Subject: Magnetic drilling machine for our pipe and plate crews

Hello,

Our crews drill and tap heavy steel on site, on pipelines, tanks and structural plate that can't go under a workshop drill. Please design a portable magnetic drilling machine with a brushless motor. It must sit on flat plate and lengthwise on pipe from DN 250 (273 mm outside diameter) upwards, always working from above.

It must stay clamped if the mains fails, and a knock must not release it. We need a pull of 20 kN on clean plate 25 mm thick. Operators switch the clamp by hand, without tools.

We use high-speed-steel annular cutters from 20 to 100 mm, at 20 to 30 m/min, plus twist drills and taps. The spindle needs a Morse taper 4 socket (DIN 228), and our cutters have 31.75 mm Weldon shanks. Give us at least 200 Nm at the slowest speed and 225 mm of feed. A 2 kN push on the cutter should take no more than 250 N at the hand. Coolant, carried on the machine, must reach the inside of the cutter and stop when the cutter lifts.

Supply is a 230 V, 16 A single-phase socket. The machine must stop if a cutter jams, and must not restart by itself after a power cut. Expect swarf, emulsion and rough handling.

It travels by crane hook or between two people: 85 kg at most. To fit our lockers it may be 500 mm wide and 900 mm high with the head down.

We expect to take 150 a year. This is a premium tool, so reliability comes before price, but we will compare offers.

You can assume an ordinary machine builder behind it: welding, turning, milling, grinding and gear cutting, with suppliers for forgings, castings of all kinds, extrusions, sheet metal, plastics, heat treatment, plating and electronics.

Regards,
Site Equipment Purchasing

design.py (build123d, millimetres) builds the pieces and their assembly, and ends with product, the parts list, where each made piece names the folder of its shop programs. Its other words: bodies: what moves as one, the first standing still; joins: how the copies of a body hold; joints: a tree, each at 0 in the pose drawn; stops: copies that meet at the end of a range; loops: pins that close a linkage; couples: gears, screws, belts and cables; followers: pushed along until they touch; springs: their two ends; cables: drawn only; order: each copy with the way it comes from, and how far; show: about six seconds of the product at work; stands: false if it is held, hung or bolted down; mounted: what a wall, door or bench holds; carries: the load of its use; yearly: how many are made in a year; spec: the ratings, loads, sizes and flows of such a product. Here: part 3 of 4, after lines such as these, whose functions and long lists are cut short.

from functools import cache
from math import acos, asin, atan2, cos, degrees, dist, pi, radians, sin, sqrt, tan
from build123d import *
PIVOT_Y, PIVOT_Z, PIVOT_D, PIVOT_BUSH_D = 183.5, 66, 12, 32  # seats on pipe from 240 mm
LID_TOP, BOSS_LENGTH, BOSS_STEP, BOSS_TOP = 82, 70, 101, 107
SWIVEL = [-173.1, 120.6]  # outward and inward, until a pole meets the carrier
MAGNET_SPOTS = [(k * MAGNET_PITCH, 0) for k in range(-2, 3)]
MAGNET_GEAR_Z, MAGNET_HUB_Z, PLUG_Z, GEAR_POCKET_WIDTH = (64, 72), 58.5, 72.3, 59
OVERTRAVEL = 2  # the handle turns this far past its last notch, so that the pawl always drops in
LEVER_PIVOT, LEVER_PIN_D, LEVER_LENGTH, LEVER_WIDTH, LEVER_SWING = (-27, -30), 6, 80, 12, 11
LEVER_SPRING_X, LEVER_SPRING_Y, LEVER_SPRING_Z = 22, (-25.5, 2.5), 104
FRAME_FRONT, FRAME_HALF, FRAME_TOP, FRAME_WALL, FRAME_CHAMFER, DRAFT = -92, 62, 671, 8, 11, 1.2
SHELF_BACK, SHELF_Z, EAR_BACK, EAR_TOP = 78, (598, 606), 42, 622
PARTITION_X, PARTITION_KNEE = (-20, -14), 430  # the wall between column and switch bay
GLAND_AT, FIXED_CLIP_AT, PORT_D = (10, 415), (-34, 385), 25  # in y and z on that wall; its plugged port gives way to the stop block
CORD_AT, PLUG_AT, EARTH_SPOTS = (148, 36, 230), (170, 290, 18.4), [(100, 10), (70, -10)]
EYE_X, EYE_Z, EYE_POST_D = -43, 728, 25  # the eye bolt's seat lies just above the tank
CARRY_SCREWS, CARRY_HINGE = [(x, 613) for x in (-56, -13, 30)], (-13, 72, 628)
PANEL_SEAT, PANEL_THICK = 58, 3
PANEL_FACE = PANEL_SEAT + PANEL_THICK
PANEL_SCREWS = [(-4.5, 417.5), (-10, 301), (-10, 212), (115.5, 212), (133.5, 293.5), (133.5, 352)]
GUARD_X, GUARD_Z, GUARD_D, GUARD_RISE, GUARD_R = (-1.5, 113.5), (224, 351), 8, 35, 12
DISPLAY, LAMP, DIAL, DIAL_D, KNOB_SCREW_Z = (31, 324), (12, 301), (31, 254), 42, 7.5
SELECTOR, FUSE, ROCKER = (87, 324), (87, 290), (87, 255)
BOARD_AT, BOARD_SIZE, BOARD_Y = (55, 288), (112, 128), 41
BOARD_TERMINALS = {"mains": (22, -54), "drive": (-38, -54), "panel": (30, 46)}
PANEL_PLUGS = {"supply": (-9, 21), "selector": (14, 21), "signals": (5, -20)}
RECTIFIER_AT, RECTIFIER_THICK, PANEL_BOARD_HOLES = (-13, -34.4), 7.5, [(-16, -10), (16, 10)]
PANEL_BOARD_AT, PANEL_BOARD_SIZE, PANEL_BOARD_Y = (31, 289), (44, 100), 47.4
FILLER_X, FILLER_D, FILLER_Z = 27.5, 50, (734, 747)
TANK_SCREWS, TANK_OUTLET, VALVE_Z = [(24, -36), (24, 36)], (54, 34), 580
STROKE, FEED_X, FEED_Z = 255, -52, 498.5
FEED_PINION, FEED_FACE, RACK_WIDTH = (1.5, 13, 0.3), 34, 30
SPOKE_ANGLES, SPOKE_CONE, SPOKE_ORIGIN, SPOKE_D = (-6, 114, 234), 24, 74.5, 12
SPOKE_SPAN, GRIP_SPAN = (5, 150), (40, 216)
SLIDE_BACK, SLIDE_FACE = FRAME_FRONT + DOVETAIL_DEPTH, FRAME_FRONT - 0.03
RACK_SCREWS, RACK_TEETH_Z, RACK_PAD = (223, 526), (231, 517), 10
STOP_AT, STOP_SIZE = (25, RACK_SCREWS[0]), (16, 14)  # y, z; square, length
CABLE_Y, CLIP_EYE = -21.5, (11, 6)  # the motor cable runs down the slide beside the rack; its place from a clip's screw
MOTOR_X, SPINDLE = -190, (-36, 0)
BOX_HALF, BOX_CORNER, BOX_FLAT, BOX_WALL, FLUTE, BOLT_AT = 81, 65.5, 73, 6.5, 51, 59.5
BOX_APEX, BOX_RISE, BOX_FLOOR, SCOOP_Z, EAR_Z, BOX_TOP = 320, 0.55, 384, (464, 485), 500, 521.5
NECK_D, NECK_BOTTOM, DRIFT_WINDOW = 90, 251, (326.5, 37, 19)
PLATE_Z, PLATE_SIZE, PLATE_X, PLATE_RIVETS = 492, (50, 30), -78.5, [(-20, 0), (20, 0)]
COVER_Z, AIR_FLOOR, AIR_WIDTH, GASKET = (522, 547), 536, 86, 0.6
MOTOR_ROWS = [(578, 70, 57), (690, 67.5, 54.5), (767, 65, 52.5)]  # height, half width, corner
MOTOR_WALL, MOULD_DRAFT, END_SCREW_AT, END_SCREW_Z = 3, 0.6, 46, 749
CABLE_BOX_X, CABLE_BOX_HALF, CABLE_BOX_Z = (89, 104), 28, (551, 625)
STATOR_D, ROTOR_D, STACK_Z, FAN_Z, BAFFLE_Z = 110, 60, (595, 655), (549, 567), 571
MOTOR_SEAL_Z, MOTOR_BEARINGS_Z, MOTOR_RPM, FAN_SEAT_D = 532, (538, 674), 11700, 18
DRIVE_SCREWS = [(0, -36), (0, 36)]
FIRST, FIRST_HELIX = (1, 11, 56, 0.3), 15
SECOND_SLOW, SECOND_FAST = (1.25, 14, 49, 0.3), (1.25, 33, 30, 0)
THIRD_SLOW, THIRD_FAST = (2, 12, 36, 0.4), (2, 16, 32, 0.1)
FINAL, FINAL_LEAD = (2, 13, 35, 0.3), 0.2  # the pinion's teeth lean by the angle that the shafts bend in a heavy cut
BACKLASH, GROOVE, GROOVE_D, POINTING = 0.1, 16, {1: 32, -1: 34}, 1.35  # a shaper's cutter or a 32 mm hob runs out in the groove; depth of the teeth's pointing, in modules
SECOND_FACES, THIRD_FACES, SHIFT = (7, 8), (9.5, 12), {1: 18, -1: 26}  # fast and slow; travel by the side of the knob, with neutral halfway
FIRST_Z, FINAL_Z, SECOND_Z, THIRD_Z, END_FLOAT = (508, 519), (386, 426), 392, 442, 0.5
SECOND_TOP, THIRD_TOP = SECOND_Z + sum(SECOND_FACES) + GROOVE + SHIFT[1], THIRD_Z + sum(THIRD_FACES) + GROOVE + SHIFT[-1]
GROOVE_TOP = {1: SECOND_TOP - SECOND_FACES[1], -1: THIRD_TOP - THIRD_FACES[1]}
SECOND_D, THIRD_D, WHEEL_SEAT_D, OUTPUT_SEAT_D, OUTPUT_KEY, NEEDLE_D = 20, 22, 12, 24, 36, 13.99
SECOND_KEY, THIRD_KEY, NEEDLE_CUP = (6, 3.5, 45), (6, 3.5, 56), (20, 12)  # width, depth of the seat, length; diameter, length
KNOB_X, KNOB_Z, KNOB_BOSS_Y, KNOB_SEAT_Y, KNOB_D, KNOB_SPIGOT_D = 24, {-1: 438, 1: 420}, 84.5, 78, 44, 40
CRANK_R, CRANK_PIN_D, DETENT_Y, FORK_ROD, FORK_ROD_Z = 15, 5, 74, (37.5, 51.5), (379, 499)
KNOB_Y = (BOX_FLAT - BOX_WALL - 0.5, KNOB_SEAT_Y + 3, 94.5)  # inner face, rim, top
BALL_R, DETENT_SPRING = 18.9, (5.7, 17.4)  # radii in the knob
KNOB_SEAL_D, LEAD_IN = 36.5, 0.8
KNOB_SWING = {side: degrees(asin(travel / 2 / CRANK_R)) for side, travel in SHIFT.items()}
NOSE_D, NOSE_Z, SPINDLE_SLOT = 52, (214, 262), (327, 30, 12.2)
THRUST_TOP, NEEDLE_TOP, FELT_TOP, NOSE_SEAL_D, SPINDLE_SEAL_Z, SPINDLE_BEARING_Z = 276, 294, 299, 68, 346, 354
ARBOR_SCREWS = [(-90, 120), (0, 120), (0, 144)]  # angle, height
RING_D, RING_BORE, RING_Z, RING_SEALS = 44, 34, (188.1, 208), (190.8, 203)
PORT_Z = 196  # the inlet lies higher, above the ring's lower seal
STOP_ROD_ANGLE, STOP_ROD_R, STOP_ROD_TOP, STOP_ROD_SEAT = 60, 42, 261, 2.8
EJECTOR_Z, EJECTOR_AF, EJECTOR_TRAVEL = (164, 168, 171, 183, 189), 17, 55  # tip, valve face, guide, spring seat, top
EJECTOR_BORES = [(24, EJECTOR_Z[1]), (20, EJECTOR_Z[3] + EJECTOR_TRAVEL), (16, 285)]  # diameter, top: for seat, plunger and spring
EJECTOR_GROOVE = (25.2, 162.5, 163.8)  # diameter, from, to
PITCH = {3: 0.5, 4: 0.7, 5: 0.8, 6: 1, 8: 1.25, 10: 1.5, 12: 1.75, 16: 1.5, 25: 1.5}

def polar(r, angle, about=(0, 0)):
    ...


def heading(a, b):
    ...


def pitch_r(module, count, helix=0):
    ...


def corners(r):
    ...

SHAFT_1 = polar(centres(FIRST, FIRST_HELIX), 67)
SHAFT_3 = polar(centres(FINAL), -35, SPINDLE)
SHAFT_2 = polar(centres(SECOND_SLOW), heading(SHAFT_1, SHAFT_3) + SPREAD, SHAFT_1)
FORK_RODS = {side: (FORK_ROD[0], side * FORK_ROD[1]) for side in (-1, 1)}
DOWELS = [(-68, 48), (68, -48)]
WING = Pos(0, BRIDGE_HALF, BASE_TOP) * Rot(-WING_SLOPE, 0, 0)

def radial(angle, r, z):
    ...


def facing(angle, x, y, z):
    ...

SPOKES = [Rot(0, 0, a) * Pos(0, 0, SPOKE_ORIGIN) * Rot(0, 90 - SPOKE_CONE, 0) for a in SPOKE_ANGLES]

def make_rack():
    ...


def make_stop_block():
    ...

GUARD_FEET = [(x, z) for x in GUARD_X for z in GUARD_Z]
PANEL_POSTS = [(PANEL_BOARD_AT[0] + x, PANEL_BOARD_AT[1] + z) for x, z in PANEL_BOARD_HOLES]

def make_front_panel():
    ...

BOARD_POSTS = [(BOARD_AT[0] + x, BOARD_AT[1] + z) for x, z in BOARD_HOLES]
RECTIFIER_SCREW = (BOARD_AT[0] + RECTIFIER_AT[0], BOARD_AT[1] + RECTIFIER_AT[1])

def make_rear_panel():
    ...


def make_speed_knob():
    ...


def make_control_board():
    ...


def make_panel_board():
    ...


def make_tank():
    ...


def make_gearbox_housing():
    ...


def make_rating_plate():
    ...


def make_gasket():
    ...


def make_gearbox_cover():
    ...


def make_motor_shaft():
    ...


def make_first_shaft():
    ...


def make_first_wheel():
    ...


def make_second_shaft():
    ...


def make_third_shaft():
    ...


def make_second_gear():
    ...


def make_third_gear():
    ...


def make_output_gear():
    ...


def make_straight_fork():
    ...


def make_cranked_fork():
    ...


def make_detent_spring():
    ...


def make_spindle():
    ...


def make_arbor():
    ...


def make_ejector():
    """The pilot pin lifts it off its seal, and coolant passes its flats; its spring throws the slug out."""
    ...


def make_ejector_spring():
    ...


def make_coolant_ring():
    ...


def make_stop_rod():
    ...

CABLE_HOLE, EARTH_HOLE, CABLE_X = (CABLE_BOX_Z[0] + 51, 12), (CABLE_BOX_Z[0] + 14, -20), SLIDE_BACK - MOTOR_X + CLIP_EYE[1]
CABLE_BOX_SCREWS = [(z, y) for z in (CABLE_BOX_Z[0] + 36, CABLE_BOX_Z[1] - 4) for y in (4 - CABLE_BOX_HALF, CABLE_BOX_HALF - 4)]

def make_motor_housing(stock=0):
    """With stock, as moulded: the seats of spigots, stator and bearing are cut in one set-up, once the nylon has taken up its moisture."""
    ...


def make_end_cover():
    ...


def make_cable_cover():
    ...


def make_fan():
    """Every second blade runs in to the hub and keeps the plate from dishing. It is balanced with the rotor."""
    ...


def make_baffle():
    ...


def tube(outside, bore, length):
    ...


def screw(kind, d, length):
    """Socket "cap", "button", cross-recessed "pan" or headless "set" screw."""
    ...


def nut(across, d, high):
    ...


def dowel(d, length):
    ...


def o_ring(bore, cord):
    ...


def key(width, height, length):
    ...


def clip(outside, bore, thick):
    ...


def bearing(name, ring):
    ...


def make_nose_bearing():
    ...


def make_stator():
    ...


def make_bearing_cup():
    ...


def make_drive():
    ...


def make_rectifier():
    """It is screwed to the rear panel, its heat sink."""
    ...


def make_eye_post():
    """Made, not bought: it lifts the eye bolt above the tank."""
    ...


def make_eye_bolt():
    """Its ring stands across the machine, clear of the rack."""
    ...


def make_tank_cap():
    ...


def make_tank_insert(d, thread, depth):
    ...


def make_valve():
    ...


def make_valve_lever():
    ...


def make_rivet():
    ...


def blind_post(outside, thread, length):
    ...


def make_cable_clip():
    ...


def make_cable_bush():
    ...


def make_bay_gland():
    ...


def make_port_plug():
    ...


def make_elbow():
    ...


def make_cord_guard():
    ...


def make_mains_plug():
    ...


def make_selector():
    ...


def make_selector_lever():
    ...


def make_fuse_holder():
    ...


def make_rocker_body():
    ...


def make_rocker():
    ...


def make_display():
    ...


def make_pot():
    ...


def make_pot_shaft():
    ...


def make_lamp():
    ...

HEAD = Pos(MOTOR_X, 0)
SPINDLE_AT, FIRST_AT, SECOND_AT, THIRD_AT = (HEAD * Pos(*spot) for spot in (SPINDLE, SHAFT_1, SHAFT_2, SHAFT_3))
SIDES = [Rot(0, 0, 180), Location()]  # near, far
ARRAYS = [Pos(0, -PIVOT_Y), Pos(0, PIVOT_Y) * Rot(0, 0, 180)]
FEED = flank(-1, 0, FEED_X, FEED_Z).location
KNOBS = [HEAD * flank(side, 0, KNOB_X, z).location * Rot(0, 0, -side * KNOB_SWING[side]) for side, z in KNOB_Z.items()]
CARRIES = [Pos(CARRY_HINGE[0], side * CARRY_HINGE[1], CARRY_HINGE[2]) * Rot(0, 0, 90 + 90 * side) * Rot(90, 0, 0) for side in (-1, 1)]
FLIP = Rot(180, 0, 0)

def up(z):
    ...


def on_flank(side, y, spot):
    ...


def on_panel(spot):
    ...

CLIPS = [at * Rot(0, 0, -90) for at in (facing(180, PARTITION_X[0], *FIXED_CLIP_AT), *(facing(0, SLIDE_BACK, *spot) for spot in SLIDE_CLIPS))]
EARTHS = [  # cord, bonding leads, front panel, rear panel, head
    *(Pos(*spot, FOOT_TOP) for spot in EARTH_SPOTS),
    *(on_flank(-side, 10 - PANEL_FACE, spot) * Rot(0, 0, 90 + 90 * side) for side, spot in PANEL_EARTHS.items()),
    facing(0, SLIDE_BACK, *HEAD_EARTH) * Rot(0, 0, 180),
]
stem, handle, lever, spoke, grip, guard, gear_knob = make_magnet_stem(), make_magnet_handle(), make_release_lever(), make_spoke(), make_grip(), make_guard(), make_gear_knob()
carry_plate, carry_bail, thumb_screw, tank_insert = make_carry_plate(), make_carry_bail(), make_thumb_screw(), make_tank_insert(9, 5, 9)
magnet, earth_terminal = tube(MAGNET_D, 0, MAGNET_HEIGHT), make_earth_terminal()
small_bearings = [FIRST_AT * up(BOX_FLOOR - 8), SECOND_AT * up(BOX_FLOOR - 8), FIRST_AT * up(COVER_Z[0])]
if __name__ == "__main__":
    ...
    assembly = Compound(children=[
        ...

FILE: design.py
        *[FEED * at * spoke for at in SPOKES],  # Spoke
        *[FEED * at * grip for at in SPOKES],  # Grip
        on_flank(-1, PANEL_SEAT, (0, 0)) * make_front_panel(),  # Front panel-1
        on_flank(-1, -PANEL_FACE, (0, 0)) * make_rear_panel(),  # Rear panel-1
        *[on_flank(side, PANEL_FACE, spot) * screw("pan", 4, 10) for side in (-1, 1) for spot in PANEL_SCREWS],  # Panel screw
        *[on_panel((x, GUARD_Z[0])) * guard for x in GUARD_X],  # Guard
        *[on_flank(1, -PANEL_SEAT, spot) * screw("pan", 4, 10) for spot in GUARD_FEET],  # Guard screw
        on_panel(SELECTOR) * make_selector(),  # Selector-1
        on_panel(SELECTOR) * make_selector_lever(),  # Selector lever-1
        on_panel(FUSE) * make_fuse_holder(),  # Fuse holder-1
        on_panel(ROCKER) * make_rocker_body(),  # Mains switch-1
        on_panel(ROCKER) * make_rocker(),  # Mains rocker-1
        on_panel(DISPLAY) * make_display(),  # Display-1
        on_panel(LAMP) * make_lamp(),  # Warning lamp-1
        on_panel(DIAL) * make_pot(),  # Potentiometer-1
        on_panel(DIAL) * make_pot_shaft(),  # Potentiometer shaft-1
        on_panel(DIAL) * nut(10, 7, 2),  # Potentiometer nut-1
        on_flank(1, -PANEL_SEAT, SELECTOR) * nut(27, 22, 5),  # Selector nut-1
        on_flank(1, -PANEL_SEAT, FUSE) * nut(19, 15, 3),  # Fuse nut-1
        on_panel(DIAL) * up(0.5) * make_speed_knob(),  # Speed knob-1
        on_panel(DIAL) * radial(270, 11.5, KNOB_SCREW_Z + 0.5).location * screw("set", 3, 10),  # Knob screw-1
        on_flank(-1, PANEL_BOARD_Y, PANEL_BOARD_AT) * make_panel_board(),  # Panel board-1
        on_flank(-1, -BOARD_Y, BOARD_AT) * make_control_board(),  # Control board-1

        on_flank(-1, -PANEL_SEAT, RECTIFIER_SCREW) * make_rectifier(),  # Rectifier-1
        on_flank(1, PANEL_FACE, RECTIFIER_SCREW) * screw("pan", 4, 16),  # Rectifier screw-1
        on_flank(-1, RECTIFIER_THICK - PANEL_SEAT, RECTIFIER_SCREW) * nut(7, 4, 5),  # Rectifier nut-1
        *[on_flank(-1, -PANEL_FACE, spot) * tube(4.2, 3, PANEL_FACE - BOARD_Y) for spot in BOARD_POSTS],  # Board post
        *[on_flank(1, -PANEL_FACE, spot) * blind_post(4.2, 3, 12) for spot in PANEL_POSTS],  # Panel post
        *[on_flank(-1, 1.6 - BOARD_Y, spot) * screw("pan", 3, 6) for spot in BOARD_POSTS],  # Board screw
        *[on_flank(1, -PANEL_BOARD_Y, spot) * screw("pan", 3, 6) for spot in PANEL_POSTS],  # Board screw
        facing(0, *CORD_AT) * make_cord_guard(),  # Cord guard-1
        facing(180, *PLUG_AT) * make_mains_plug(),  # Mains plug-1
        *[at * up(-10) * blind_post(7.1, 4, 10) for at in EARTHS[2:4]],  # Earth post
        *[at * earth_terminal for at in EARTHS],  # Earth terminal
        *[at * up(0.8) * screw("pan", 4, 8) for at in EARTHS],  # Earth screw
        facing(0, PARTITION_X[1], *GLAND_AT) * make_bay_gland(),  # Bay gland-1
        facing(0, PARTITION_X[1], *STOP_AT) * make_port_plug(),  # Port plug-1
        *[at * make_cable_clip() for at in CLIPS],  # Cable clip
        *[at * up(1.5) * screw("pan", 4, 8) for at in CLIPS],  # Clip screw
        *[at * carry_plate for at in CARRIES],  # Carry plate
        *[at * carry_bail for at in CARRIES],  # Carry handle
        *[on_flank(side, FRAME_HALF + 1.5, spot) * screw("button", 5, 8) for side in (-1, 1) for spot in CARRY_SCREWS],  # Carry screw
        Pos(EYE_X, 0, FRAME_TOP) * make_eye_post(),  # Eye post-1
        Pos(EYE_X, 0, EYE_Z) * make_eye_bolt(),  # Eye bolt-1
        Pos(EYE_X, 0, FRAME_TOP - 22) * FLIP * screw("cap", 10, 40),  # Eye screw-1
        Location() * make_tank(),  # Tank-1
        Pos(FILLER_X, 0) * make_tank_cap(),  # Tank cap-1
        *[Pos(*spot, SHELF_Z[1]) * tank_insert for spot in TANK_SCREWS],  # Tank insert

        *[Pos(*spot, SHELF_Z[0] - 0.35) * FLIP * thumb_screw for spot in TANK_SCREWS],  # Thumb screw
        Pos(*TANK_OUTLET, SHELF_Z[1]) * make_tank_insert(17, 10, 10),  # Outlet insert-1
        Pos(*TANK_OUTLET, SHELF_Z[1]) * make_valve(),  # Coolant valve-1
        Pos(*TANK_OUTLET, VALVE_Z) * make_valve_lever(),  # Valve lever-1
        HEAD * make_gearbox_housing(),  # Gearbox housing-1
        Location() * make_rack(),  # Rack-1
        *[facing(0, SLIDE_BACK + RACK_PAD, 0, z) * screw("cap", 8, 25) for z in RACK_SCREWS],  # Rack screw
        facing(0, SLIDE_BACK, *STOP_AT) * make_stop_block(),  # Stop block-1

        facing(0, SLIDE_BACK + STOP_SIZE[1], *STOP_AT) * screw("cap", 8, 30),  # Stop screw-1
        HEAD * radial(180, -PLATE_X, PLATE_Z).location * Rot(0, 0, 90) * make_rating_plate(),  # Rating plate-1
        *[facing(180, MOTOR_X + PLATE_X - 0.8, y, PLATE_Z) * make_rivet() for y, _ in PLATE_RIVETS],  # Plate rivet
        HEAD * up(BOX_TOP) * make_gasket(),  # Gasket-1
        HEAD * make_gearbox_cover(),  # Gearbox cover-1
        *[HEAD * Pos(*spot, BOX_TOP - 8) * dowel(4, 16) for spot in DOWELS],  # Cover dowel
        *[HEAD * Pos(*spot, EAR_Z) * FLIP * screw("pan", 6.3, 70) for spot in corners(BOLT_AT)],  # Gearbox bolt
        *[at * bearing("6000", "outer") for at in small_bearings],  # Shaft bearing
        *[at * bearing("6000", "inner") for at in small_bearings],  # Shaft bearing ring
        *[at * up(COVER_Z[0]) * tube(NEEDLE_CUP[0], NEEDLE_D + 0.04, NEEDLE_CUP[1]) for at in (SECOND_AT, THIRD_AT)],  # Needle cup
        THIRD_AT * up(BOX_FLOOR - 25) * bearing("NKIB 5904", "outer"),  # Pinion bearing-1
        THIRD_AT * up(BOX_FLOOR - 25) * bearing("NKIB 5904", "inner"),  # Pinion bearing ring-1
        FIRST_AT * make_first_shaft(),  # First shaft-1
        FIRST_AT * make_first_wheel(),  # First wheel-1
        FIRST_AT * radial(0, WHEEL_SEAT_D / 2 - 2.5, FIRST_Z[0] + 6).location * key(4, 4, 10),  # Wheel key-1
        SECOND_AT * make_second_shaft(),  # Second shaft-1
        THIRD_AT * make_third_shaft(),  # Third shaft-1
        SECOND_AT * radial(0, SECOND_D / 2 - SECOND_KEY[1], (SECOND_Z + SECOND_TOP) / 2).location * key(6, 6, SECOND_KEY[2]),  # Sliding key-1
        *[THIRD_AT * radial(a, THIRD_D / 2 - THIRD_KEY[1], (THIRD_Z + THIRD_TOP) / 2).location * key(6, 6, THIRD_KEY[2]) for a in (0, 180)],  # Third key
        SECOND_AT * up(SECOND_Z + SHIFT[1]) * make_second_gear(),  # Second double gear-1
        THIRD_AT * up(THIRD_Z + SHIFT[-1]) * make_third_gear(),  # Third double gear-1
        SECOND_AT * up(SECOND_Z - 1.2) * clip(23.4, 19, 1.2),  # Second clip-1
        THIRD_AT * up(THIRD_TOP) * clip(26.6, 21, 1.2),  # Third clip-1
        *[HEAD * Pos(*spot, FORK_ROD_Z[0]) * dowel(8, FORK_ROD_Z[1] - FORK_ROD_Z[0]) for spot in FORK_RODS.values()],  # Fork rod
        HEAD * Pos(*FORK_RODS[-1]) * make_cranked_fork(),  # Cranked fork-1
        HEAD * Pos(*FORK_RODS[1]) * make_straight_fork(),  # Straight fork-1
        *[at * gear_knob for at in KNOBS],  # Gear knob
        *[at * Pos(CRANK_R, 0, KNOB_Y[0] - 8) * dowel(CRANK_PIN_D, 18) for at in KNOBS],  # Knob pin
        *[at * up(68.95) * o_ring(KNOB_SEAL_D, 2) for at in KNOBS],  # Knob seal
        *[at * up(KNOB_SEAT_Y + 3.15) * clip(KNOB_D + 2, KNOB_D - 2, 1.5) for at in KNOBS],  # Knob ring
        *[at * radial(180, DETENT_SPRING[0], DETENT_Y).location * make_detent_spring() for at in KNOBS],  # Detent spring
        *[at * Pos(-BALL_R, 0, DETENT_Y) * Solid.make_sphere(2) for at in KNOBS],  # Detent ball
        SPINDLE_AT * make_spindle(),  # Spindle-1
        SPINDLE_AT * make_nose_bearing(),  # Nose bearing-1
        SPINDLE_AT * up(NOSE_Z[1]) * tube(65, 45, 4),  # Nose bearing washer-1
        SPINDLE_AT * up(NECK_BOTTOM + 0.5) * tube(NOSE_SEAL_D, NOSE_D, 8),  # Nose seal-1
        SPINDLE_AT * up(NEEDLE_TOP) * tube(58, 44.6, FELT_TOP - NEEDLE_TOP),  # Felt ring-1
        SPINDLE_AT * up(SPINDLE_SEAL_Z + 0.5) * tube(42, 30, 7),  # Spindle seal-1
        *[SPINDLE_AT * up(SPINDLE_BEARING_Z + z) * bearing("6205", "outer") for z in (0, 15)],  # Spindle bearing
        *[SPINDLE_AT * up(SPINDLE_BEARING_Z + z) * bearing("6205", "inner") for z in (0, 15)],  # Spindle bearing ring
        SPINDLE_AT * up(BOX_FLOOR) * tube(32, 25.1, 2),  # Spindle shim-1
        SPINDLE_AT * make_output_gear(),  # Output gear-1
        *[SPINDLE_AT * radial(a, OUTPUT_SEAT_D / 2 - 4, sum(FINAL_Z) / 2).location * key(8, 7, OUTPUT_KEY) for a in (0, 180)],  # Spindle key
        SPINDLE_AT * up(FINAL_Z[1]) * clip(29, 22.9, 1.2),  # Spindle clip-1
        SPINDLE_AT * make_arbor(),  # Arbor-1
        SPINDLE_AT * make_ejector(),  # Ejector-1
        SPINDLE_AT * up(EJECTOR_Z[3]) * make_ejector_spring(),  # Ejector spring-1
        SPINDLE_AT * up(EJECTOR_GROOVE[2] + 2.5) * tube(24, 13, 2),  # Ejector seal-1
        SPINDLE_AT * up(EJECTOR_GROOVE[2]) * tube(24, 13, 2.5),  # Ejector washer-1
        SPINDLE_AT * up(EJECTOR_GROOVE[2] - 1.2) * clip(EJECTOR_GROOVE[0], 20, 1.2),  # Ejector clip-1
        *[SPINDLE_AT * radial(a, NOSE_D / 2, z).location * screw("set", 12, 12) for a, z in ARBOR_SCREWS],  # Cutter screw
        *[SPINDLE_AT * up(z) * o_ring(31.5, 1.5) for z in RING_SEALS],  # Ring seal
        SPINDLE_AT * make_coolant_ring(),  # Coolant ring-1
        SPINDLE_AT * up(RING_Z[1] + 0.15) * clip(42, 32.3, 1.5),  # Ring clip-1
        SPINDLE_AT * up(PORT_Z) * make_elbow(),  # Elbow-1
        SPINDLE_AT * Rot(0, 0, STOP_ROD_ANGLE) * make_stop_rod(),  # Stop rod-1
        HEAD * up(MOTOR_SEAL_Z) * tube(24, 15, 5),  # Motor seal-1
        HEAD * up(MOTOR_BEARINGS_Z[0]) * bearing("6002", "outer"),  # Lower motor bearing-1
        HEAD * up(MOTOR_BEARINGS_Z[0]) * bearing("6002", "inner"),  # Lower motor bearing ring-1
        HEAD * up(MOTOR_BEARINGS_Z[1]) * bearing("6001", "outer"),  # Upper motor bearing-1
        HEAD * up(MOTOR_BEARINGS_Z[1]) * bearing("6001", "inner"),  # Upper motor bearing ring-1
        HEAD * make_motor_shaft(),  # Motor shaft-1
        HEAD * make_fan(),  # Fan-1
        HEAD * up(STACK_Z[0]) * tube(ROTOR_D, 17, STACK_Z[1] - STACK_Z[0]),  # Rotor-1
        HEAD * make_stator(),  # Stator-1
        HEAD * make_baffle(),  # Baffle-1
        HEAD * make_motor_housing(),  # Motor housing-1
        HEAD * up(MOTOR_BEARINGS_Z[1]) * make_bearing_cup(),  # Bearing cup-1
        HEAD * make_drive(),  # Motor drive-1
        *[HEAD * Pos(*spot, MOTOR_ROWS[1][0] + 3) * screw("pan", 3.5, 13) for spot in DRIVE_SCREWS],  # Drive screw
        HEAD * make_end_cover(),  # End cover-1
        *[HEAD * Pos(*spot, END_SCREW_Z) * screw("pan", 4.8, 19) for spot in corners(END_SCREW_AT)],  # End screw
        HEAD * radial(0, CABLE_BOX_X[0], 0).location * make_cable_cover(),  # Cable cover-1
        HEAD * Pos(CABLE_X, CABLE_Y, CABLE_BOX_Z[0]) * FLIP * make_cable_bush(),  # Cable bush-1
        *[HEAD * radial(0, CABLE_BOX_X[1] - 6, 0).location * Pos(*spot) * screw("pan", 3.5, 19) for spot in CABLE_BOX_SCREWS],  # Cable cover screw
    ])


# The product

X, Y, Z = Vector(1, 0, 0), Vector(0, 1, 0), Vector(0, 0, 1)


def made(material, finish, *names, **more):
    return {name: {"folder": name.lower().replace(" ", "_"), "material": material, "finish": finish, **more} for name in names}


def bought(what, *names, **more):
    return {name: {"bought": what, **more} for name in names}


def copies(name, *numbers):
    return [f"{name}-{k}" for k in numbers]


def each(name, count):
    return copies(name, *range(1, count + 1))


def one(*names):
    return [f"{name}-1" for name in names]


def spot(place, *at):
    return (place * Pos(*at)).position


def way(place, *along):
    return spot(place, *along) - place.position


def thread(male, d, start, end, pitch=None):
    return {"male": male, "d": d, "pitch": pitch or PITCH[d], "from": start, "to": end}


def joint(name, kind, on, at, axis, span=None, **more):
    return {"name": name, "type": kind, "on": on, "moves": name, "at": at, "axis": axis, **({"range": span} if span else {}), **more}


def mesh(follows, drive, ratio, *between):
    return {"follows": follows, "drive": drive, "ratio": ratio, "between": between}


def stop(name, at, *between):
    return {"joint": name, "at": at, "between": between}


def put(names, side, travel=120):
    return {"put": [names] if isinstance(names, str) else names, "from": side, "travel": travel}


def guide(names, *moves):
    return {"put": [names] if isinstance(names, str) else names, "path": moves}


def group(name, first, *steps):
    return {"group": name, "steps": [{"put": [first]}, *steps]}


def wire(d, finish, *through):
    """Through (point, direction) on the stand, or (body, point, direction)."""
    return {"d": d, "finish": finish, "through": [p if len(p) == 3 else ("stand", *p) for p in through]}


ALUMINIUM, CASTING, GEAR_STEEL, NYLON = "aluminium 6061-T6", "aluminium A356", "case-hardening steel 16MnCr5", "PA12"
PAINT, PLASTIC, DARK = "light grey paint", "light grey plastic", "dark grey plastic"
STEEL = {"material": "steel", "finish": "zinc steel"}
RUBBER = {"material": "rubber NBR", "finish": "black rubber"}
CLIP = {"material": "spring steel", "finish": "blackened steel", "flexible": True}
UNIT = {"material": "PA6", "finish": DARK}
pieces = {
    **made(ALUMINIUM, "aluminium", "Bridge", "Carrier", "Magnet lid", "Fixed rail", "Gib rail", "Gear knob", "Speed knob"),
    **made("aluminium 7075-T6", "aluminium", "Magnet handle"),
    **made(ALUMINIUM, PAINT, "Gearbox cover"),
    **made(CASTING, PAINT, "Frame", "Gearbox housing"),
    **made("aluminium 5052-H32", "aluminium", "Front panel", "Rear panel", "Rating plate"),
    **made("mild steel S235", "nickel", "Magnet housing", "Feed cap"),
    **made("steel C45", "nickel", "Release lever", "Eye post"),
    **made("steel C45", "blackened steel", "Magnet stem", "Stop block"),
    **made("alloy steel 42CrMo4", "blackened steel", "Rack"),
    **made("brass C360", "brass", "Magnet gear", "Straight fork", "Cranked fork", "Ejector"),
    **made("phosphor bronze", "bronze", "Pivot bush"),
    **made("brass C360", "nickel", "Coolant ring"),
    **made("brass C260", "nickel", "Stop rod"),
    **made("stainless steel 304", "stainless steel", "Guard", "Ejector spring"),
    **made("spring steel", "steel", "Lever spring", "Detent spring"),
    **made(GEAR_STEEL, "steel", "Motor shaft", "First shaft", "First wheel", "Second shaft", "Second double gear", "Third shaft", "Third double gear", "Output gear", "Spindle", "Arbor"),
    **made("alloy steel 42CrMo4", "nickel", "Feed shaft", threads=[thread(False, SPOKE_D, spot(at, 0, 0, 19), spot(at, 0, 0, SPOKE_SPAN[0] - 1)) for at in SPOKES]),
    **made("alloy steel 42CrMo4", "nickel", "Spoke", threads=[thread(True, SPOKE_D, (0, 0, SPOKE_SPAN[0]), (0, 0, SPOKE_SPAN[0] + 15))]),
    **made("acetal (POM)", PLASTIC, "Grip"),
    **made("PA6-GF30", PLASTIC, "Motor housing", "End cover", "Fan"),
    **made(NYLON, PLASTIC, "Cable cover", "Baffle"),
    **made("HDPE", "white plastic", "Tank"),
    **made("rubber NBR", "black rubber", "Gasket"),
    **made("FR4", "green", "Control board", "Panel board"),
    **bought("ISO4762 M10x30", "Wing screw"), **bought("ISO4762 M8x30", "Foot bolt", "Stop screw"), **bought("ISO4762 M8x25", "Rack screw"),
    **bought("TAPPING 6.3x70", "Gearbox bolt"), **bought("ISO4762 M5x55", "Lid screw"), **bought("ISO4762 M5x25", "Rail screw"),
    **bought("ISO4762 M5x60", "Gib top screw"), **bought("ISO7380 M8x16", "Feed screw"), **bought("ISO7380 M5x8", "Carry screw"),
    **bought("TAPPING 4.8x19", "End screw"), **bought("ISO7045 M4x10", "Panel screw", "Guard screw"), **bought("ISO7045 M4x8", "Earth screw", "Clip screw"),
    **bought("ISO7045 M4x16", "Rectifier screw"), **bought("ISO7045 M3x6", "Board screw"),
    **bought("ISO4026 M5x6", "Gib screw"), **bought("ISO4026 M3x10", "Knob screw"), **bought("ISO4026 M12x12", "Cutter screw"),
    **bought("TAPPING 3.5x13", "Drive screw"), **bought("TAPPING 3.5x19", "Cable cover screw"), **bought("ISO7089 M8", "Foot washer"),
    **bought("ISO2338 12x45", "Pivot pin"), **bought("hardened dowel pin ISO 8734 8x120", "Fork rod", material="bearing steel 100Cr6", finish="steel"), **bought("ISO2338 6x20", "Lever pin"),
    **bought("ISO2338 6x16", "Turn stop"), **bought("ISO2338 4x16", "Cover dowel"), **bought("ISO2338 5x18", "Knob pin"),
    **bought("ISO4762 M10x40", "Eye screw"), **bought("ISO10511 M4", "Rectifier nut"), **bought("STANDOFF M3x20", "Board post"), **bought("rubber cup for a 28 mm bearing", "Bearing cup", **RUBBER),
    **bought("blind self-clinching standoff M3x12", "Panel post", material="aluminium", finish="aluminium", threads=[thread(False, 3, (0, 0, 12), (0, 0, 1.5))]),
    **bought("blind self-clinching standoff M4x10", "Earth post", material="aluminium", finish="aluminium", threads=[thread(False, 4, (0, 0, 10), (0, 0, 1.5))]),
    **bought("P-clip for 9 mm cable", "Cable clip", **UNIT), **bought("snap-in strain relief bush for 9 mm cable and a 13 mm hole", "Cable bush", **UNIT),
    **bought("BALL 4", "Detent ball", material="stainless steel 420"), **bought("ORING 36.5x2", "Knob seal", **RUBBER), **bought("ORING 31.5x1.5", "Ring seal", **RUBBER),
    **bought("BEARING 6000", "Shaft bearing", "Shaft bearing ring"), **bought("drawn cup needle roller bearing HK 1412", "Needle cup", material="steel", finish="steel"),
    **bought("needle roller and angular contact ball bearing NKIB 5904", "Pinion bearing", "Pinion bearing ring", material="steel", finish="steel"),
    **bought("BEARING 6205", "Spindle bearing", "Spindle bearing ring"), **bought("BEARING 6002", "Lower motor bearing", "Lower motor bearing ring"),
    **bought("BEARING 6001", "Upper motor bearing", "Upper motor bearing ring"),
    **bought("needle roller and thrust ball bearing NKX 45", "Nose bearing", "Nose bearing washer", material="steel", finish="steel"),
    **bought("shaft seal DIN 3760 30x42x7 NBR", "Spindle seal", **RUBBER), **bought("shaft seal DIN 3760 15x24x5 FKM", "Motor seal", material="rubber FKM", finish="black rubber"),
    **bought("shaft seal with dust lip DIN 3760 AS 52x68x8 NBR", "Nose seal", **RUBBER), **bought("oiled felt ring 45x58x5", "Felt ring", material="felt", finish="grey felt"),
    **bought("rubber washer 13x24x2 NBR", "Ejector seal", **RUBBER), **bought("ISO7089 M12", "Ejector washer"), **bought("circlip DIN 472 24x1.2", "Ejector clip", **CLIP),
    **bought("sintered bronze bush 28x32x25", "Near bush", material="sintered bronze", finish="bronze"),
    **bought("sintered bronze bush 16x22x25", "Far bush", material="sintered bronze", finish="bronze"),
    **bought("parallel key DIN 6885 A 4x4x10", "Wheel key", **STEEL), **bought("parallel key DIN 6885 A 6x6x45", "Sliding key", **STEEL),
    **bought("parallel key DIN 6885 A 6x6x56", "Third key", **STEEL), **bought("parallel key DIN 6885 A 8x7x36", "Spindle key", **STEEL), **bought("shim ring 25x32x2", "Spindle shim", **STEEL),
    **bought("circlip DIN 471 20x1.2", "Second clip", **CLIP), **bought("circlip DIN 471 22x1.2", "Third clip", **CLIP),
    **bought("circlip DIN 471 24x1.2", "Spindle clip", **CLIP), **bought("circlip DIN 471 34x1.5", "Ring clip", **CLIP),
    **bought("snap ring for a 44 mm bore", "Knob ring", **CLIP), **bought("hammer drive screw 2x4", "Plate rivet", **STEEL),
    **bought("NdFeB disc magnet N42 48x25, magnetised across, north marked", "Fixed magnet", "Turning magnet", material="NdFeB", finish="nickel", grams=340),
    **bought(f"frameless brushless motor 2800 W {MOTOR_RPM} rpm", "Stator", material="steel", finish="copper", grams=3600),
    **bought(f"frameless brushless motor 2800 W {MOTOR_RPM} rpm", "Rotor", material="steel", finish="steel", grams=1200),
    **bought("potted brushless drive 325 V DC 2800 W with heat sink, isolated control inputs and outputs, torque limit, input limited to 2000 W and no-volt release", "Motor drive", material="aluminium", finish="aluminium", grams=350),
    **bought("bridge rectifier 600 V 25 A in a moulded case, 28.6 square, with wire leads", "Rectifier", material="epoxy", finish="black plastic", grams=25),
    **bought("two-pole rocker switch 250 V 30 A, 22x30", "Mains switch", "Mains rocker", **UNIT),
    **bought("three-position selector switch 22 mm", "Selector", **UNIT, threads=[thread(True, 22, (0, 0, 0), (0, 0, -12), 1)]),
    **bought("three-position selector switch 22 mm", "Selector lever", **UNIT),
    **bought("panel nut M22x1", "Selector nut", **UNIT, threads=[thread(False, 22, (0, 0, 0), (0, 0, 5), 1)]),
    **bought("panel nut M15x1", "Fuse nut", **UNIT, threads=[thread(False, 15, (0, 0, 0), (0, 0, 3), 1)]),
    **bought("panel fuse holder with time-lag ceramic fuse 6.3x32 250 V 16 A", "Fuse holder", **UNIT, threads=[thread(True, 15, (0, 0, 0), (0, 0, -14), 1)]),
    **bought("four-digit LED display module with bezel, 5 V, I2C", "Display", **UNIT),
    **bought("LED 3 mm red on a spacer", "Warning lamp", material="PC", finish="red plastic"),
    **bought("potentiometer 10k, 16 mm, D shaft", "Potentiometer", **STEEL, threads=[thread(True, 7, (0, 0, -PANEL_THICK), (0, 0, 3.5), 0.75)]),
    **bought("potentiometer 10k, 16 mm, D shaft", "Potentiometer shaft", **STEEL),
    **bought("panel nut M7x0.75", "Potentiometer nut", **STEEL, threads=[thread(False, 7, (0, 0, 0), (0, 0, 2), 0.75)]),
    **bought("cable gland M16 with bend guard and cord clamp", "Cord guard", **UNIT, threads=[thread(True, 16, (0, 0, 0), (0, 0, -8))]),
    **bought("GLAND M16", "Bay gland"), **bought("blanking plug M25x1.5", "Port plug", **UNIT, threads=[thread(True, PORT_D, (0, 0, 0), (0, 0, -8))]),
    **bought("mains plug CEE 7/7 250 V 16 A, moulded on a cord H07RN-F 3G1.5", "Mains plug", **RUBBER),
    **bought("serrated earth ring terminal M4", "Earth terminal", material="copper", finish="tin"),
    **bought("folding chest handle 130 mm", "Carry plate", "Carry handle", **STEEL),
    **bought("forged lifting eye bolt DIN 580 M10", "Eye bolt", **STEEL, threads=[thread(True, 10, (0, 0, 0), (0, 0, -17))]),
    **bought("soft push-on vent cap for a 50 mm neck", "Tank cap", material="TPE", finish=PLASTIC),
    **bought("knurled thumb screw M5x16", "Thumb screw", **STEEL, threads=[thread(True, 5, (0, 0, 0), (0, 0, -16))]),
    **bought("blind tank insert M5", "Tank insert", material="brass", finish="brass", threads=[thread(False, 5, (0, 0, 0), (0, 0, 9))]),
    **bought("tank insert M10x1", "Outlet insert", material="brass", finish="brass", threads=[thread(False, 10, (0, 0, 0), (0, 0, 10), 1)]),
    **bought("mini plug valve M10x1 for 6 mm hose", "Coolant valve", material="brass", finish="nickel", threads=[thread(True, 10, (0, 0, 0), (0, 0, 8), 1)]),

    **bought("mini plug valve M10x1 for 6 mm hose", "Valve lever", **UNIT),
    **bought("push-in elbow M5 for 6 mm hose", "Elbow", material="brass", finish="nickel", threads=[thread(True, 5, (RING_D / 2, 0, 0), (RING_BORE / 2 + 1, 0, 0))]),
}

bodies = {
    "stand": one("Frame"),
    "feed wheel": one("Feed shaft", "Feed cap", "Feed screw") + each("Spoke", 3) + each("Grip", 3),
    "head": one("Gearbox housing", "Rack", "Stop block", "Stop screw", "Rating plate", "Gasket", "Gearbox cover", "Pinion bearing", "Nose bearing", "Spindle seal", "Coolant ring", "Elbow", "Stop rod")
    + one("Motor seal", "Lower motor bearing", "Upper motor bearing", "Stator", "Baffle", "Motor housing", "Motor drive", "End cover", "Cable cover", "Cable bush", "Bearing cup") + each("Shaft bearing", 3)
    + ["Earth terminal-5", "Earth screw-5", *one("Nose seal", "Felt ring"), *copies("Cable clip", 2, 3, 4), *copies("Clip screw", 2, 3, 4)]
    + [c for name in ("Rack screw", "Plate rivet", "Cover dowel", "Fork rod", "Knob ring", "Spindle bearing", "Needle cup", "Drive screw") for c in each(name, 2)]
    + [c for name in ("Gearbox bolt", "End screw", "Cable cover screw") for c in each(name, 4)],
    "motor": one("Motor shaft", "Fan", "Rotor", "Lower motor bearing ring", "Upper motor bearing ring"),
    "first shaft": one("First shaft", "First wheel", "Wheel key") + copies("Shaft bearing ring", 1, 3),
    "second shaft": one("Second shaft", "Sliding key", "Second clip") + ["Shaft bearing ring-2"],
    "third shaft": one("Third shaft", "Third clip", "Pinion bearing ring") + each("Third key", 2),
    "spindle": one("Spindle", "Nose bearing washer", "Spindle shim", "Output gear", "Spindle clip", "Arbor", "Ring clip", "Ejector seal", "Ejector washer", "Ejector clip")
    + each("Spindle bearing ring", 2) + each("Spindle key", 2) + each("Cutter screw", 3) + each("Ring seal", 2),
    "ejector": one("Ejector"),
    "selector": one("Selector lever"),
    "rocker": one("Mains rocker"),
    "speed knob": one("Speed knob", "Knob screw", "Potentiometer shaft"),
    "valve": one("Valve lever"),
}
FEED_RATIO = pi * FEED_PINION[0] * FEED_PINION[1] / 360
joints = [
    joint("feed wheel", "hinge", "stand", FEED.position, Y, [0, STROKE / FEED_RATIO], holds_by=one("Gib rail", "Gearbox housing")),
    joint("head", "slide", "stand", (FRAME_FRONT, 0, FEED_Z), Z, [0, STROKE], holds_by=one("Gib rail", "Gearbox housing")),  # the gib is set to a drag of 300 N
    *(joint(name, "hinge", "head", spot(at, 0, 0, BOX_FLOOR), Z) for name, at in {"motor": HEAD, "first shaft": FIRST_AT, "second shaft": SECOND_AT, "third shaft": THIRD_AT, "spindle": SPINDLE_AT}.items()),
    joint("ejector", "slide", "spindle", spot(SPINDLE_AT, 0, 0, EJECTOR_Z[3]), Z, [0, EJECTOR_TRAVEL]),
    joint("selector", "hinge", "stand", on_panel(SELECTOR).position, Y, [-45, 45], holds_by=one("Selector lever", "Selector")),
    joint("rocker", "hinge", "stand", on_panel(ROCKER).position, X, [-16, 0], holds_by=one("Mains rocker", "Mains switch")),
    joint("speed knob", "hinge", "stand", on_panel(DIAL).position, Y, [-150, 150], holds_by=one("Potentiometer shaft", "Potentiometer")),
    joint("valve", "hinge", "stand", (*TANK_OUTLET, VALVE_Z), X, [0, 90], holds_by=one("Valve lever", "Coolant valve")),
]
couples = [  # the lowest gear; the knobs also engage SECOND_FAST and THIRD_FAST
    mesh("head", "feed wheel", FEED_RATIO, *one("Rack", "Feed shaft")),
    mesh("first shaft", "motor", -FIRST[1] / FIRST[2], *one("First wheel", "Motor shaft")),
    mesh("second shaft", "first shaft", -SECOND_SLOW[1] / SECOND_SLOW[2], *one("Second double gear", "First shaft")),
    mesh("third shaft", "second shaft", -THIRD_SLOW[1] / THIRD_SLOW[2], *one("Third double gear", "Second shaft")),
    mesh("spindle", "third shaft", -FINAL[1] / FINAL[2], *one("Output gear", "Third shaft")),
]
stops = [stop("head", 0, "Gearbox housing-1", "Foot bolt-1"), stop("head", STROKE, *one("Stop block", "Frame"))]
stops += [stop("ejector", 0, *one("Ejector", "Ejector seal")), stop("ejector", EJECTOR_TRAVEL, *one("Ejector", "Arbor"))]
pressed = {
    "Frame": one("Near bush", "Far bush"),
    "Gearbox housing": one("Pinion bearing", "Nose bearing", "Nose seal", "Spindle seal") + [c for name in ("Shaft bearing", "Spindle bearing", "Fork rod", "Cover dowel", "Plate rivet") for c in each(name, 2)],
    "Gearbox cover": one("Motor seal", "Lower motor bearing") + each("Needle cup", 2),
    "Motor housing": one("Stator", "Bearing cup"),  # the stator is also keyed, and stands on the baffle
    "Bearing cup": one("Upper motor bearing"),
    "Motor shaft": bodies["motor"][1:],  # the fan on a knurl
    "First shaft": bodies["first shaft"][1:],
    "Second shaft": ["Sliding key-1", "Shaft bearing ring-2"],
    "Third shaft": bodies["third shaft"][2:],
    "Spindle": one("Nose bearing washer", "Arbor") + each("Spindle bearing ring", 2) + each("Spindle key", 2),  # the arbor wedges in its taper and is drifted out
    "Rear panel": [*each("Board post", 4), "Earth post-2"],  # self-clinching: the sheet flows into a groove
    "Front panel": [*each("Panel post", 2), "Earth post-1"],  # self-clinching: the sheet flows into a groove
    "Tank": one("Tank cap"),  # stretched over the neck and pulled off by hand
}
joins = [
    *([copy, f"{seat}-1", "press"] for seat, held in pressed.items() for copy in held),
    *([f"Grip-{k}", f"Spoke-{k}", "press"] for k in (1, 2, 3)),  # on a knurl
    *([copy, "Tank-1", "press"] for copy in [*each("Tank insert", 2), "Outlet insert-1"]),  # knurled, and moulded in
    *([copy, "Panel board-1", "solder"] for copy in one("Display", "Warning lamp", "Potentiometer")),
    [*one("Mains switch", "Front panel"), "snap"],
    [*one("Rectifier", "Control board"), "solder"],
    [*one("Cable bush", "Cable cover"), "snap"],
    [*one("Stop rod", "Coolant ring"), "solder"],
]
springs = [{"copy": "Ejector spring-1", "from": ["ejector", spot(SPINDLE_AT, 0, 0, EJECTOR_Z[3])], "to": ["spindle", spot(SPINDLE_AT, 0, 0, EJECTOR_BORES[2][1])]}]
loops, followers, order = [], [], []

for k, (side, array, knob, wing) in enumerate(zip(("near", "far"), ARRAYS, KNOBS, SIDES), 1):
    n = lambda *names: [f"{name}-{k}" for name in names]
    row, out, name = range(5 * k - 4, 5 * k + 1), way(array, 0, -1, 0), f"{side} array"
    bushes, pins, gears = copies("Pivot bush", 2 * k - 1, 2 * k), copies("Pivot pin", 2 * k - 1, 2 * k), copies("Magnet gear", *row)
    lid_screws, wing_screws = (copies(screws, *range(3 * k - 2, 3 * k + 1)) for screws in ("Lid screw", "Wing screw"))

    # Magnet array
    handle_joint, lever_joint = f"{side} handle", f"{side} lever"
    turning = [handle_joint if i == 2 else f"magnet {number}" for i, number in enumerate(row)]
    bodies |= {name: n("Magnet housing", "Magnet lid", "Lever pin") + pins + lid_screws + copies("Fixed magnet", *row), lever_joint: n("Release lever")}
    bodies |= {body: [f"Magnet gear-{number}", f"Turning magnet-{number}"] for body, number in zip(turning, row)}
    bodies[handle_joint] += n("Magnet handle", "Magnet stem", "Turn stop")
    joints += [
        joint(name, "hinge", "stand", spot(array, 0, 0, PIVOT_Z), way(array, 1, 0, 0), SWIVEL, holds_by="load"),  # the work sets the angle
        joint(lever_joint, "hinge", name, spot(array, *LEVER_PIVOT, BOSS_STEP), Z, [0, LEVER_SWING]),
        joint(handle_joint, "hinge", name, spot(array, 0, 0, BOSS_TOP), -Z, [0, 180 + OVERTRAVEL], after={lever_joint: LEVER_SWING}, holds_by=n("Release lever", "Magnet handle")),
        *(joint(turning[i], "hinge", name, spot(array, *MAGNET_SPOTS[i], MAGNET_HUB_Z), -Z) for i in (1, 3, 0, 4)),
    ]
    couples += [mesh(turning[a], turning[b], -1, gears[a], gears[b]) for a, b in ((1, 2), (3, 2), (0, 1), (4, 3))]
    stops += [stop(name, at, *n("Magnet housing", "Carrier")) for at in SWIVEL]
    stops += [stop(handle_joint, at, *n("Turn stop", "Magnet lid")) for at in (0, 180 + OVERTRAVEL)]
    stops += [stop(lever_joint, 0, *n("Release lever", "Magnet handle")), stop(lever_joint, LEVER_SWING, *n("Release lever", "Magnet lid"))]
    ends = [spot(array, LEVER_SPRING_X, y, LEVER_SPRING_Z) for y in LEVER_SPRING_Y]
    springs += [{"copy": f"Lever spring-{k}", "from": [lever_joint, ends[0]], "to": [name, ends[1]]}]
    joins += [[f"Fixed magnet-{i}", f"Magnet housing-{k}", "glue"] for i in row] + [[f"Turning magnet-{i}", f"Magnet gear-{i}", "glue"] for i in row]
    joins += [[bush, f"Carrier-{k}", "press"] for bush in bushes] + [[pin, f"Magnet housing-{k}", "press"] for pin in pins]
    joins += [[*pair, "press"] for pair in (n("Magnet stem", "Magnet handle"), n("Lever pin", "Magnet lid"), n("Magnet stem") + gears[2:3], n("Turn stop") + gears[2:3])]
    along = [way(array, s, 0, 0) for s in (1, -1)]
    order += [
        group(f"{side} lid", f"Magnet lid-{k}", put(n("Lever spring"), out), put(n("Release lever"), out), put(n("Lever pin"), -Z)),
        *(group(f"rotor {i}", f"Magnet gear-{i}", put(f"Turning magnet-{i}", -Z)) for i in row),
        group(name, f"Magnet housing-{k}", put(copies("Fixed magnet", *row), Z), *(put(f"@rotor {i}", Z) for i in row),
              put(n("Magnet stem", "Turn stop"), Z), put(f"@{side} lid", Z), put(lid_screws, -Z), put(n("Magnet handle"), Z)),
        group(f"{side} foot", f"Carrier-{k}", *map(put, bushes, along), put(f"@{name}", -Z, 200), *map(put, pins, along)),
    ]

    # Gear shift: the near knob moves the third shaft's double gear, the far one the second's
    shaft, at, fork_name, sign = (("third", THIRD_AT, "Cranked fork-1", -1), ("second", SECOND_AT, "Straight fork-1", 1))[k - 1]
    double, knob_joint, ball = f"{shaft.title()} double gear-1", f"{side} knob", f"{side} ball"
    bodies |= {knob_joint: n("Gear knob", "Knob pin", "Knob seal"), ball: n("Detent ball"), f"{side} fork": [fork_name], f"{shaft} gear": [double]}
    joints += [
        joint(knob_joint, "hinge", "head", knob.position, Y, [0, 2 * KNOB_SWING[sign]], holds_by=[f"Detent ball-{k}", "Gearbox housing-1"]),
        joint(ball, "slide", knob_joint, spot(knob, -BALL_R, 0, DETENT_Y), way(knob, 1, 0, 0), [0, 1.2]),
        joint(f"{side} fork", "slide", "head", spot(HEAD, *FORK_RODS[sign], THIRD_Z), Z, [-SHIFT[sign], 0]),
        joint(f"{shaft} gear", "slide", f"{shaft} shaft", spot(at, 0, 0, THIRD_Z), Z, [-SHIFT[sign], 0]),
    ]
    groove = spot(at, 0, 0, GROOVE_TOP[sign] - GROOVE / 2)
    loops += [
        {"between": [f"{side} fork", knob_joint], "type": "slot", "at": spot(knob, CRANK_R, 0, 60), "axis": Y, "along": X},
        {"between": [f"{side} fork", f"{shaft} gear"], "type": "slot", "at": groove, "axis": Z, "along": (groove - spot(HEAD, *FORK_RODS[sign], groove.Z)).normalized()},
    ]
    followers += [{"joint": ball, "between": [f"Detent ball-{k}", "Gearbox housing-1"], "toward": -1}]
    springs += [{"copy": f"Detent spring-{k}", "from": [knob_joint, spot(knob, -DETENT_SPRING[0], 0, DETENT_Y)], "to": [ball, spot(knob, -DETENT_SPRING[1], 0, DETENT_Y)]}]
    seats = one("Third clip", "Third shaft") if k == 1 else one("Second shaft", "Second clip")
    stops += [stop(f"{shaft} gear", at, double, seat) for at, seat in zip((0, -SHIFT[sign]), seats)]
    joins += [[*n("Knob pin", "Gear knob"), "press"]]
    order += [group(knob_joint, f"Gear knob-{k}", put(n("Knob pin", "Knob seal"), -out), put(n("Detent spring"), way(knob, -1, 0, 0)), put(n("Detent ball"), way(knob, -1, 0, 0)))]

    # Folding handle
    bodies[f"{side} carry"] = n("Carry handle")
    joints += [joint(f"{side} carry", "hinge", "stand", CARRIES[k - 1].position, way(array, -1, 0, 0), [0, 90], after={"feed wheel": 100}, holds_by="hand")]

apart = lambda a, b: Vector(*polar(1, heading(a, b)))
winding_in = {"lead": 2 * pi * pitch_r(*FIRST[:2], FIRST_HELIX) / tan(radians(FIRST_HELIX)), "at": HEAD.position}
bay = lambda names, side: guide(names, 45 * Z, 150 * side)
order += [
    group("first shaft", "First shaft-1", put("Wheel key-1", X), put("First wheel-1", Z), put(["Shaft bearing-3", "Shaft bearing ring-3"], Z)),
    group("second shaft", "Second shaft-1", put("Sliding key-1", X), put("Second double gear-1", -Z), put("Second clip-1", -Z), put("Straight fork-1", apart(SHAFT_2, FORK_RODS[1]))),
    group("third shaft", "Third shaft-1", put("Third key-1", X), put("Third key-2", -X), put("Third double gear-1", Z), put("Third clip-1", Z), put("Cranked fork-1", apart(SHAFT_3, FORK_RODS[-1]))),
    group("gear train", "@second shaft", put("@first shaft", apart(SHAFT_2, SHAFT_1)), put("@third shaft", apart(SHAFT_2, SHAFT_3))),
    group("cover", "Gearbox cover-1", put("Motor seal-1", Z), put(one("Lower motor bearing", "Lower motor bearing ring"), Z), put(each("Needle cup", 2), -Z)),
    group("motor housing", "Motor housing-1", put("Stator-1", -Z, 160)),
    group("cable cover", "Cable cover-1", put("Cable bush-1", -Z, 20)),
    group("head", "Gearbox housing-1", put("Rating plate-1", -X), put(each("Plate rivet", 2), -X), put("Rack-1", X), put(each("Rack screw", 2), X),
          put("Spindle seal-1", Z, 220), put("Felt ring-1", -Z), put(one("Nose bearing", "Nose bearing washer"), -Z), put("Nose seal-1", -Z),
          *(put([f"Spindle bearing-{k}", f"Spindle bearing ring-{k}"], Z, 220) for k in (1, 2)),
          put("Spindle-1", -Z, 240), put("Spindle shim-1", Z, 200), guide("Spindle key-1", 8 * X, 200 * Z), guide("Spindle key-2", -8 * X, 200 * Z),
          put(one("Pinion bearing", "Pinion bearing ring") + each("Shaft bearing", 2) + each("Shaft bearing ring", 2) + each("Fork rod", 2), Z, 200),
          put("Output gear-1", Z, 200), put("Spindle clip-1", Z, 200), put("@gear train", Z, 200), put("@near knob", -Y), put("@far knob", Y), put("Knob ring-1", -Y), put("Knob ring-2", Y),
          put(each("Cover dowel", 2), Z), put("Gasket-1", Z), put("@cover", Z), put("Motor shaft-1", Z) | winding_in, put("Fan-1", Z, 160), put("Baffle-1", Z, 160), put("Rotor-1", Z),
          put(one("Upper motor bearing", "Upper motor bearing ring"), Z), put("Bearing cup-1", Z), put("@motor housing", Z, 160), put(each("Gearbox bolt", 4), -Z, 360),
          put("Motor drive-1", Z), put(each("Drive screw", 2), Z), put("End cover-1", Z), put(each("End screw", 4), Z), put("@cable cover", X), put(each("Cable cover screw", 4), X),
          put(["Earth terminal-5", *copies("Cable clip", 2, 3, 4)], X), put(["Earth screw-5", *copies("Clip screw", 2, 3, 4)], X)),
    group("coolant ring", "Coolant ring-1", put("Stop rod-1", Vector(*polar(1, STOP_ROD_ANGLE))), put("Elbow-1", X)),
    group("arbor", "Arbor-1", put(each("Ring seal", 2), Z, 160), put("@coolant ring", Z, 160), put("Ring clip-1", Z, 160),
          *(put(name, -Z, 200) for name in one("Ejector spring", "Ejector", "Ejector seal", "Ejector washer", "Ejector clip")), put("Cutter screw-1", -Y), put(copies("Cutter screw", 2, 3), X)),
    group("front panel", "Front panel-1", put(each("Panel post", 2) + each("Guard", 2), -Y), put(each("Guard screw", 4), Y), put(one("Mains switch", "Mains rocker"), -Y),
          put(one("Selector", "Selector lever", "Fuse holder", "Display"), -Y), put(one("Selector nut", "Fuse nut"), Y), put(one("Potentiometer", "Potentiometer shaft"), Y), put("Warning lamp-1", Y),
          put("Potentiometer nut-1", -Y), put("Panel board-1", Y), put(copies("Board screw", 5, 6), Y), put("Speed knob-1", -Y), put("Knob screw-1", -Z, 20),
          put("Earth post-1", -Y), put("Earth terminal-3", Y), put("Earth screw-3", Y)),
    group("rear panel", "Rear panel-1", put(pressed["Rear panel"], Y), put("Rectifier-1", -Y), put("Rectifier screw-1", Y), put("Rectifier nut-1", -Y), put("Control board-1", -Y),
          put(each("Board screw", 4), -Y), put("Earth terminal-4", -Y), put("Earth screw-4", -Y)),
    group("tank", "Tank-1", put([*each("Tank insert", 2), "Outlet insert-1"], -Z), put("Tank cap-1", Z)),
    group("lifting eye", "Eye post-1", put("Eye bolt-1", Z)),
    {"put": ["Bridge-1"]},
    *(put(f"@{side} foot", way(wing * WING, 0, 0, -1)) for side, wing in zip(("near", "far"), SIDES)),
    *(put(copies("Wing screw", *range(3 * k + 1, 3 * k + 4)), way(wing * WING, 0, 0, 1)) for k, wing in enumerate(SIDES)),
    put("Frame-1", Z),
    *(step for name in ("Foot washer", "Foot bolt") for step in (guide(copies(name, 1, 2), 32 * Z, -150 * X), bay(copies(name, 3, 4), -Y), guide(copies(name, 5, 6), 32 * Z, 100 * X))),
    bay(each("Earth terminal", 2), -Y), bay(each("Earth screw", 2), -Y), put("Cord guard-1", X), put("Mains plug-1", Y),
    guide("Bay gland-1", 12 * X, -60 * Z, 30 * X, 150 * Y), guide("Cable clip-1", -10 * X, 30 * Y, -120 * X), guide("Clip screw-1", -15 * X, 30 * Y, -120 * X),
    put("@lifting eye", Z), guide("Eye screw-1", -45 * Z, -150 * X),
    put(one("Fixed rail", "Gib rail"), -X), put(each("Rail screw", 10), -X), put(each("Gib top screw", 2), X, 200),
    put("Near bush-1", -Y), put("Far bush-1", Y), put("@head", Z, 600), *(guide(name, 130 * X, 20 * Z, 150 * Y) for name in one("Stop block", "Stop screw")),
    guide("Port plug-1", 15 * X, 30 * Z, 40 * X, 150 * Y), put(each("Gib screw", 6), -Y),
    put("Feed shaft-1", -Y, 200), put("Feed cap-1", Y), put("Feed screw-1", Y),
    *(put(f"{name}-{k}", way(FEED * at, 0, 0, 1), 160) for name in ("Spoke", "Grip") for k, at in enumerate(SPOKES, 1)),
    put("@rear panel", Y), put(copies("Panel screw", *range(7, 13)), Y), put("@front panel", -Y), put(each("Panel screw", 6), -Y),
    guide("@tank", Z, 60 * X, 160 * Z),
    guide(each("Thumb screw", 2), -18 * Z, -30 * Z, -150 * Y), guide(one("Coolant valve", "Valve lever"), -24 * Z, 120 * Y),
    *(step for k, side in ((1, -Y), (2, Y)) for step in (put([f"Carry plate-{k}", f"Carry handle-{k}"], side, 20), put(copies("Carry screw", *range(3 * k - 2, 3 * k + 1)), side, 20))),
    put("@arbor", -Z, 140),
]

# Wiring and coolant hose
control, panel = on_flank(-1, -BOARD_Y, BOARD_AT), on_flank(-1, PANEL_BOARD_Y, PANEL_BOARD_AT)
terminal = lambda name, pole: spot(control * Pos(*BOARD_TERMINALS[name]), 9.5 * pole, -4, 6)
socket = lambda name: spot(panel * Pos(*PANEL_PLUGS[name]), -2.5, 0, -6)
rocker = lambda x, z: spot(on_panel(ROCKER), x, z, -29)
in_head = lambda x, y, z, along: ("head", spot(HEAD, x, y, z), along)
earth = lambda k, sign: (spot(EARTHS[k], -18, 0, 2), way(EARTHS[k], sign, 0, 0))
cord_end, trunk_end, trunk_top = Vector(CORD_AT) - 18 * X, Vector(20, *GLAND_AT), in_head(CABLE_X, CABLE_Y, CABLE_BOX_Z[0] + 10, Z)
eyes = [spot(at, CLIP_EYE[0], 0, CLIP_EYE[1]) for at in CLIPS]
slack = (Vector(eyes[0].X, eyes[0].Y, eyes[1].Z - 5), -Z)
trunk = [(trunk_end, -X), ((PARTITION_X[0] - 2, *GLAND_AT), -X), ((-42, -14, 422), -Y), (eyes[0], -Z), slack, *(("head", eye, Z) for eye in eyes[1:])]
inlet = in_head(99, CABLE_Y + 2, 568, -X)
motor_way = [inlet, in_head(88, -14, 584, Z - X), in_head(68, -CABLE_HOLE[1], CABLE_HOLE[0], -X), *(in_head(61, -CABLE_HOLE[1], z, Z) for z in (620, 694))]
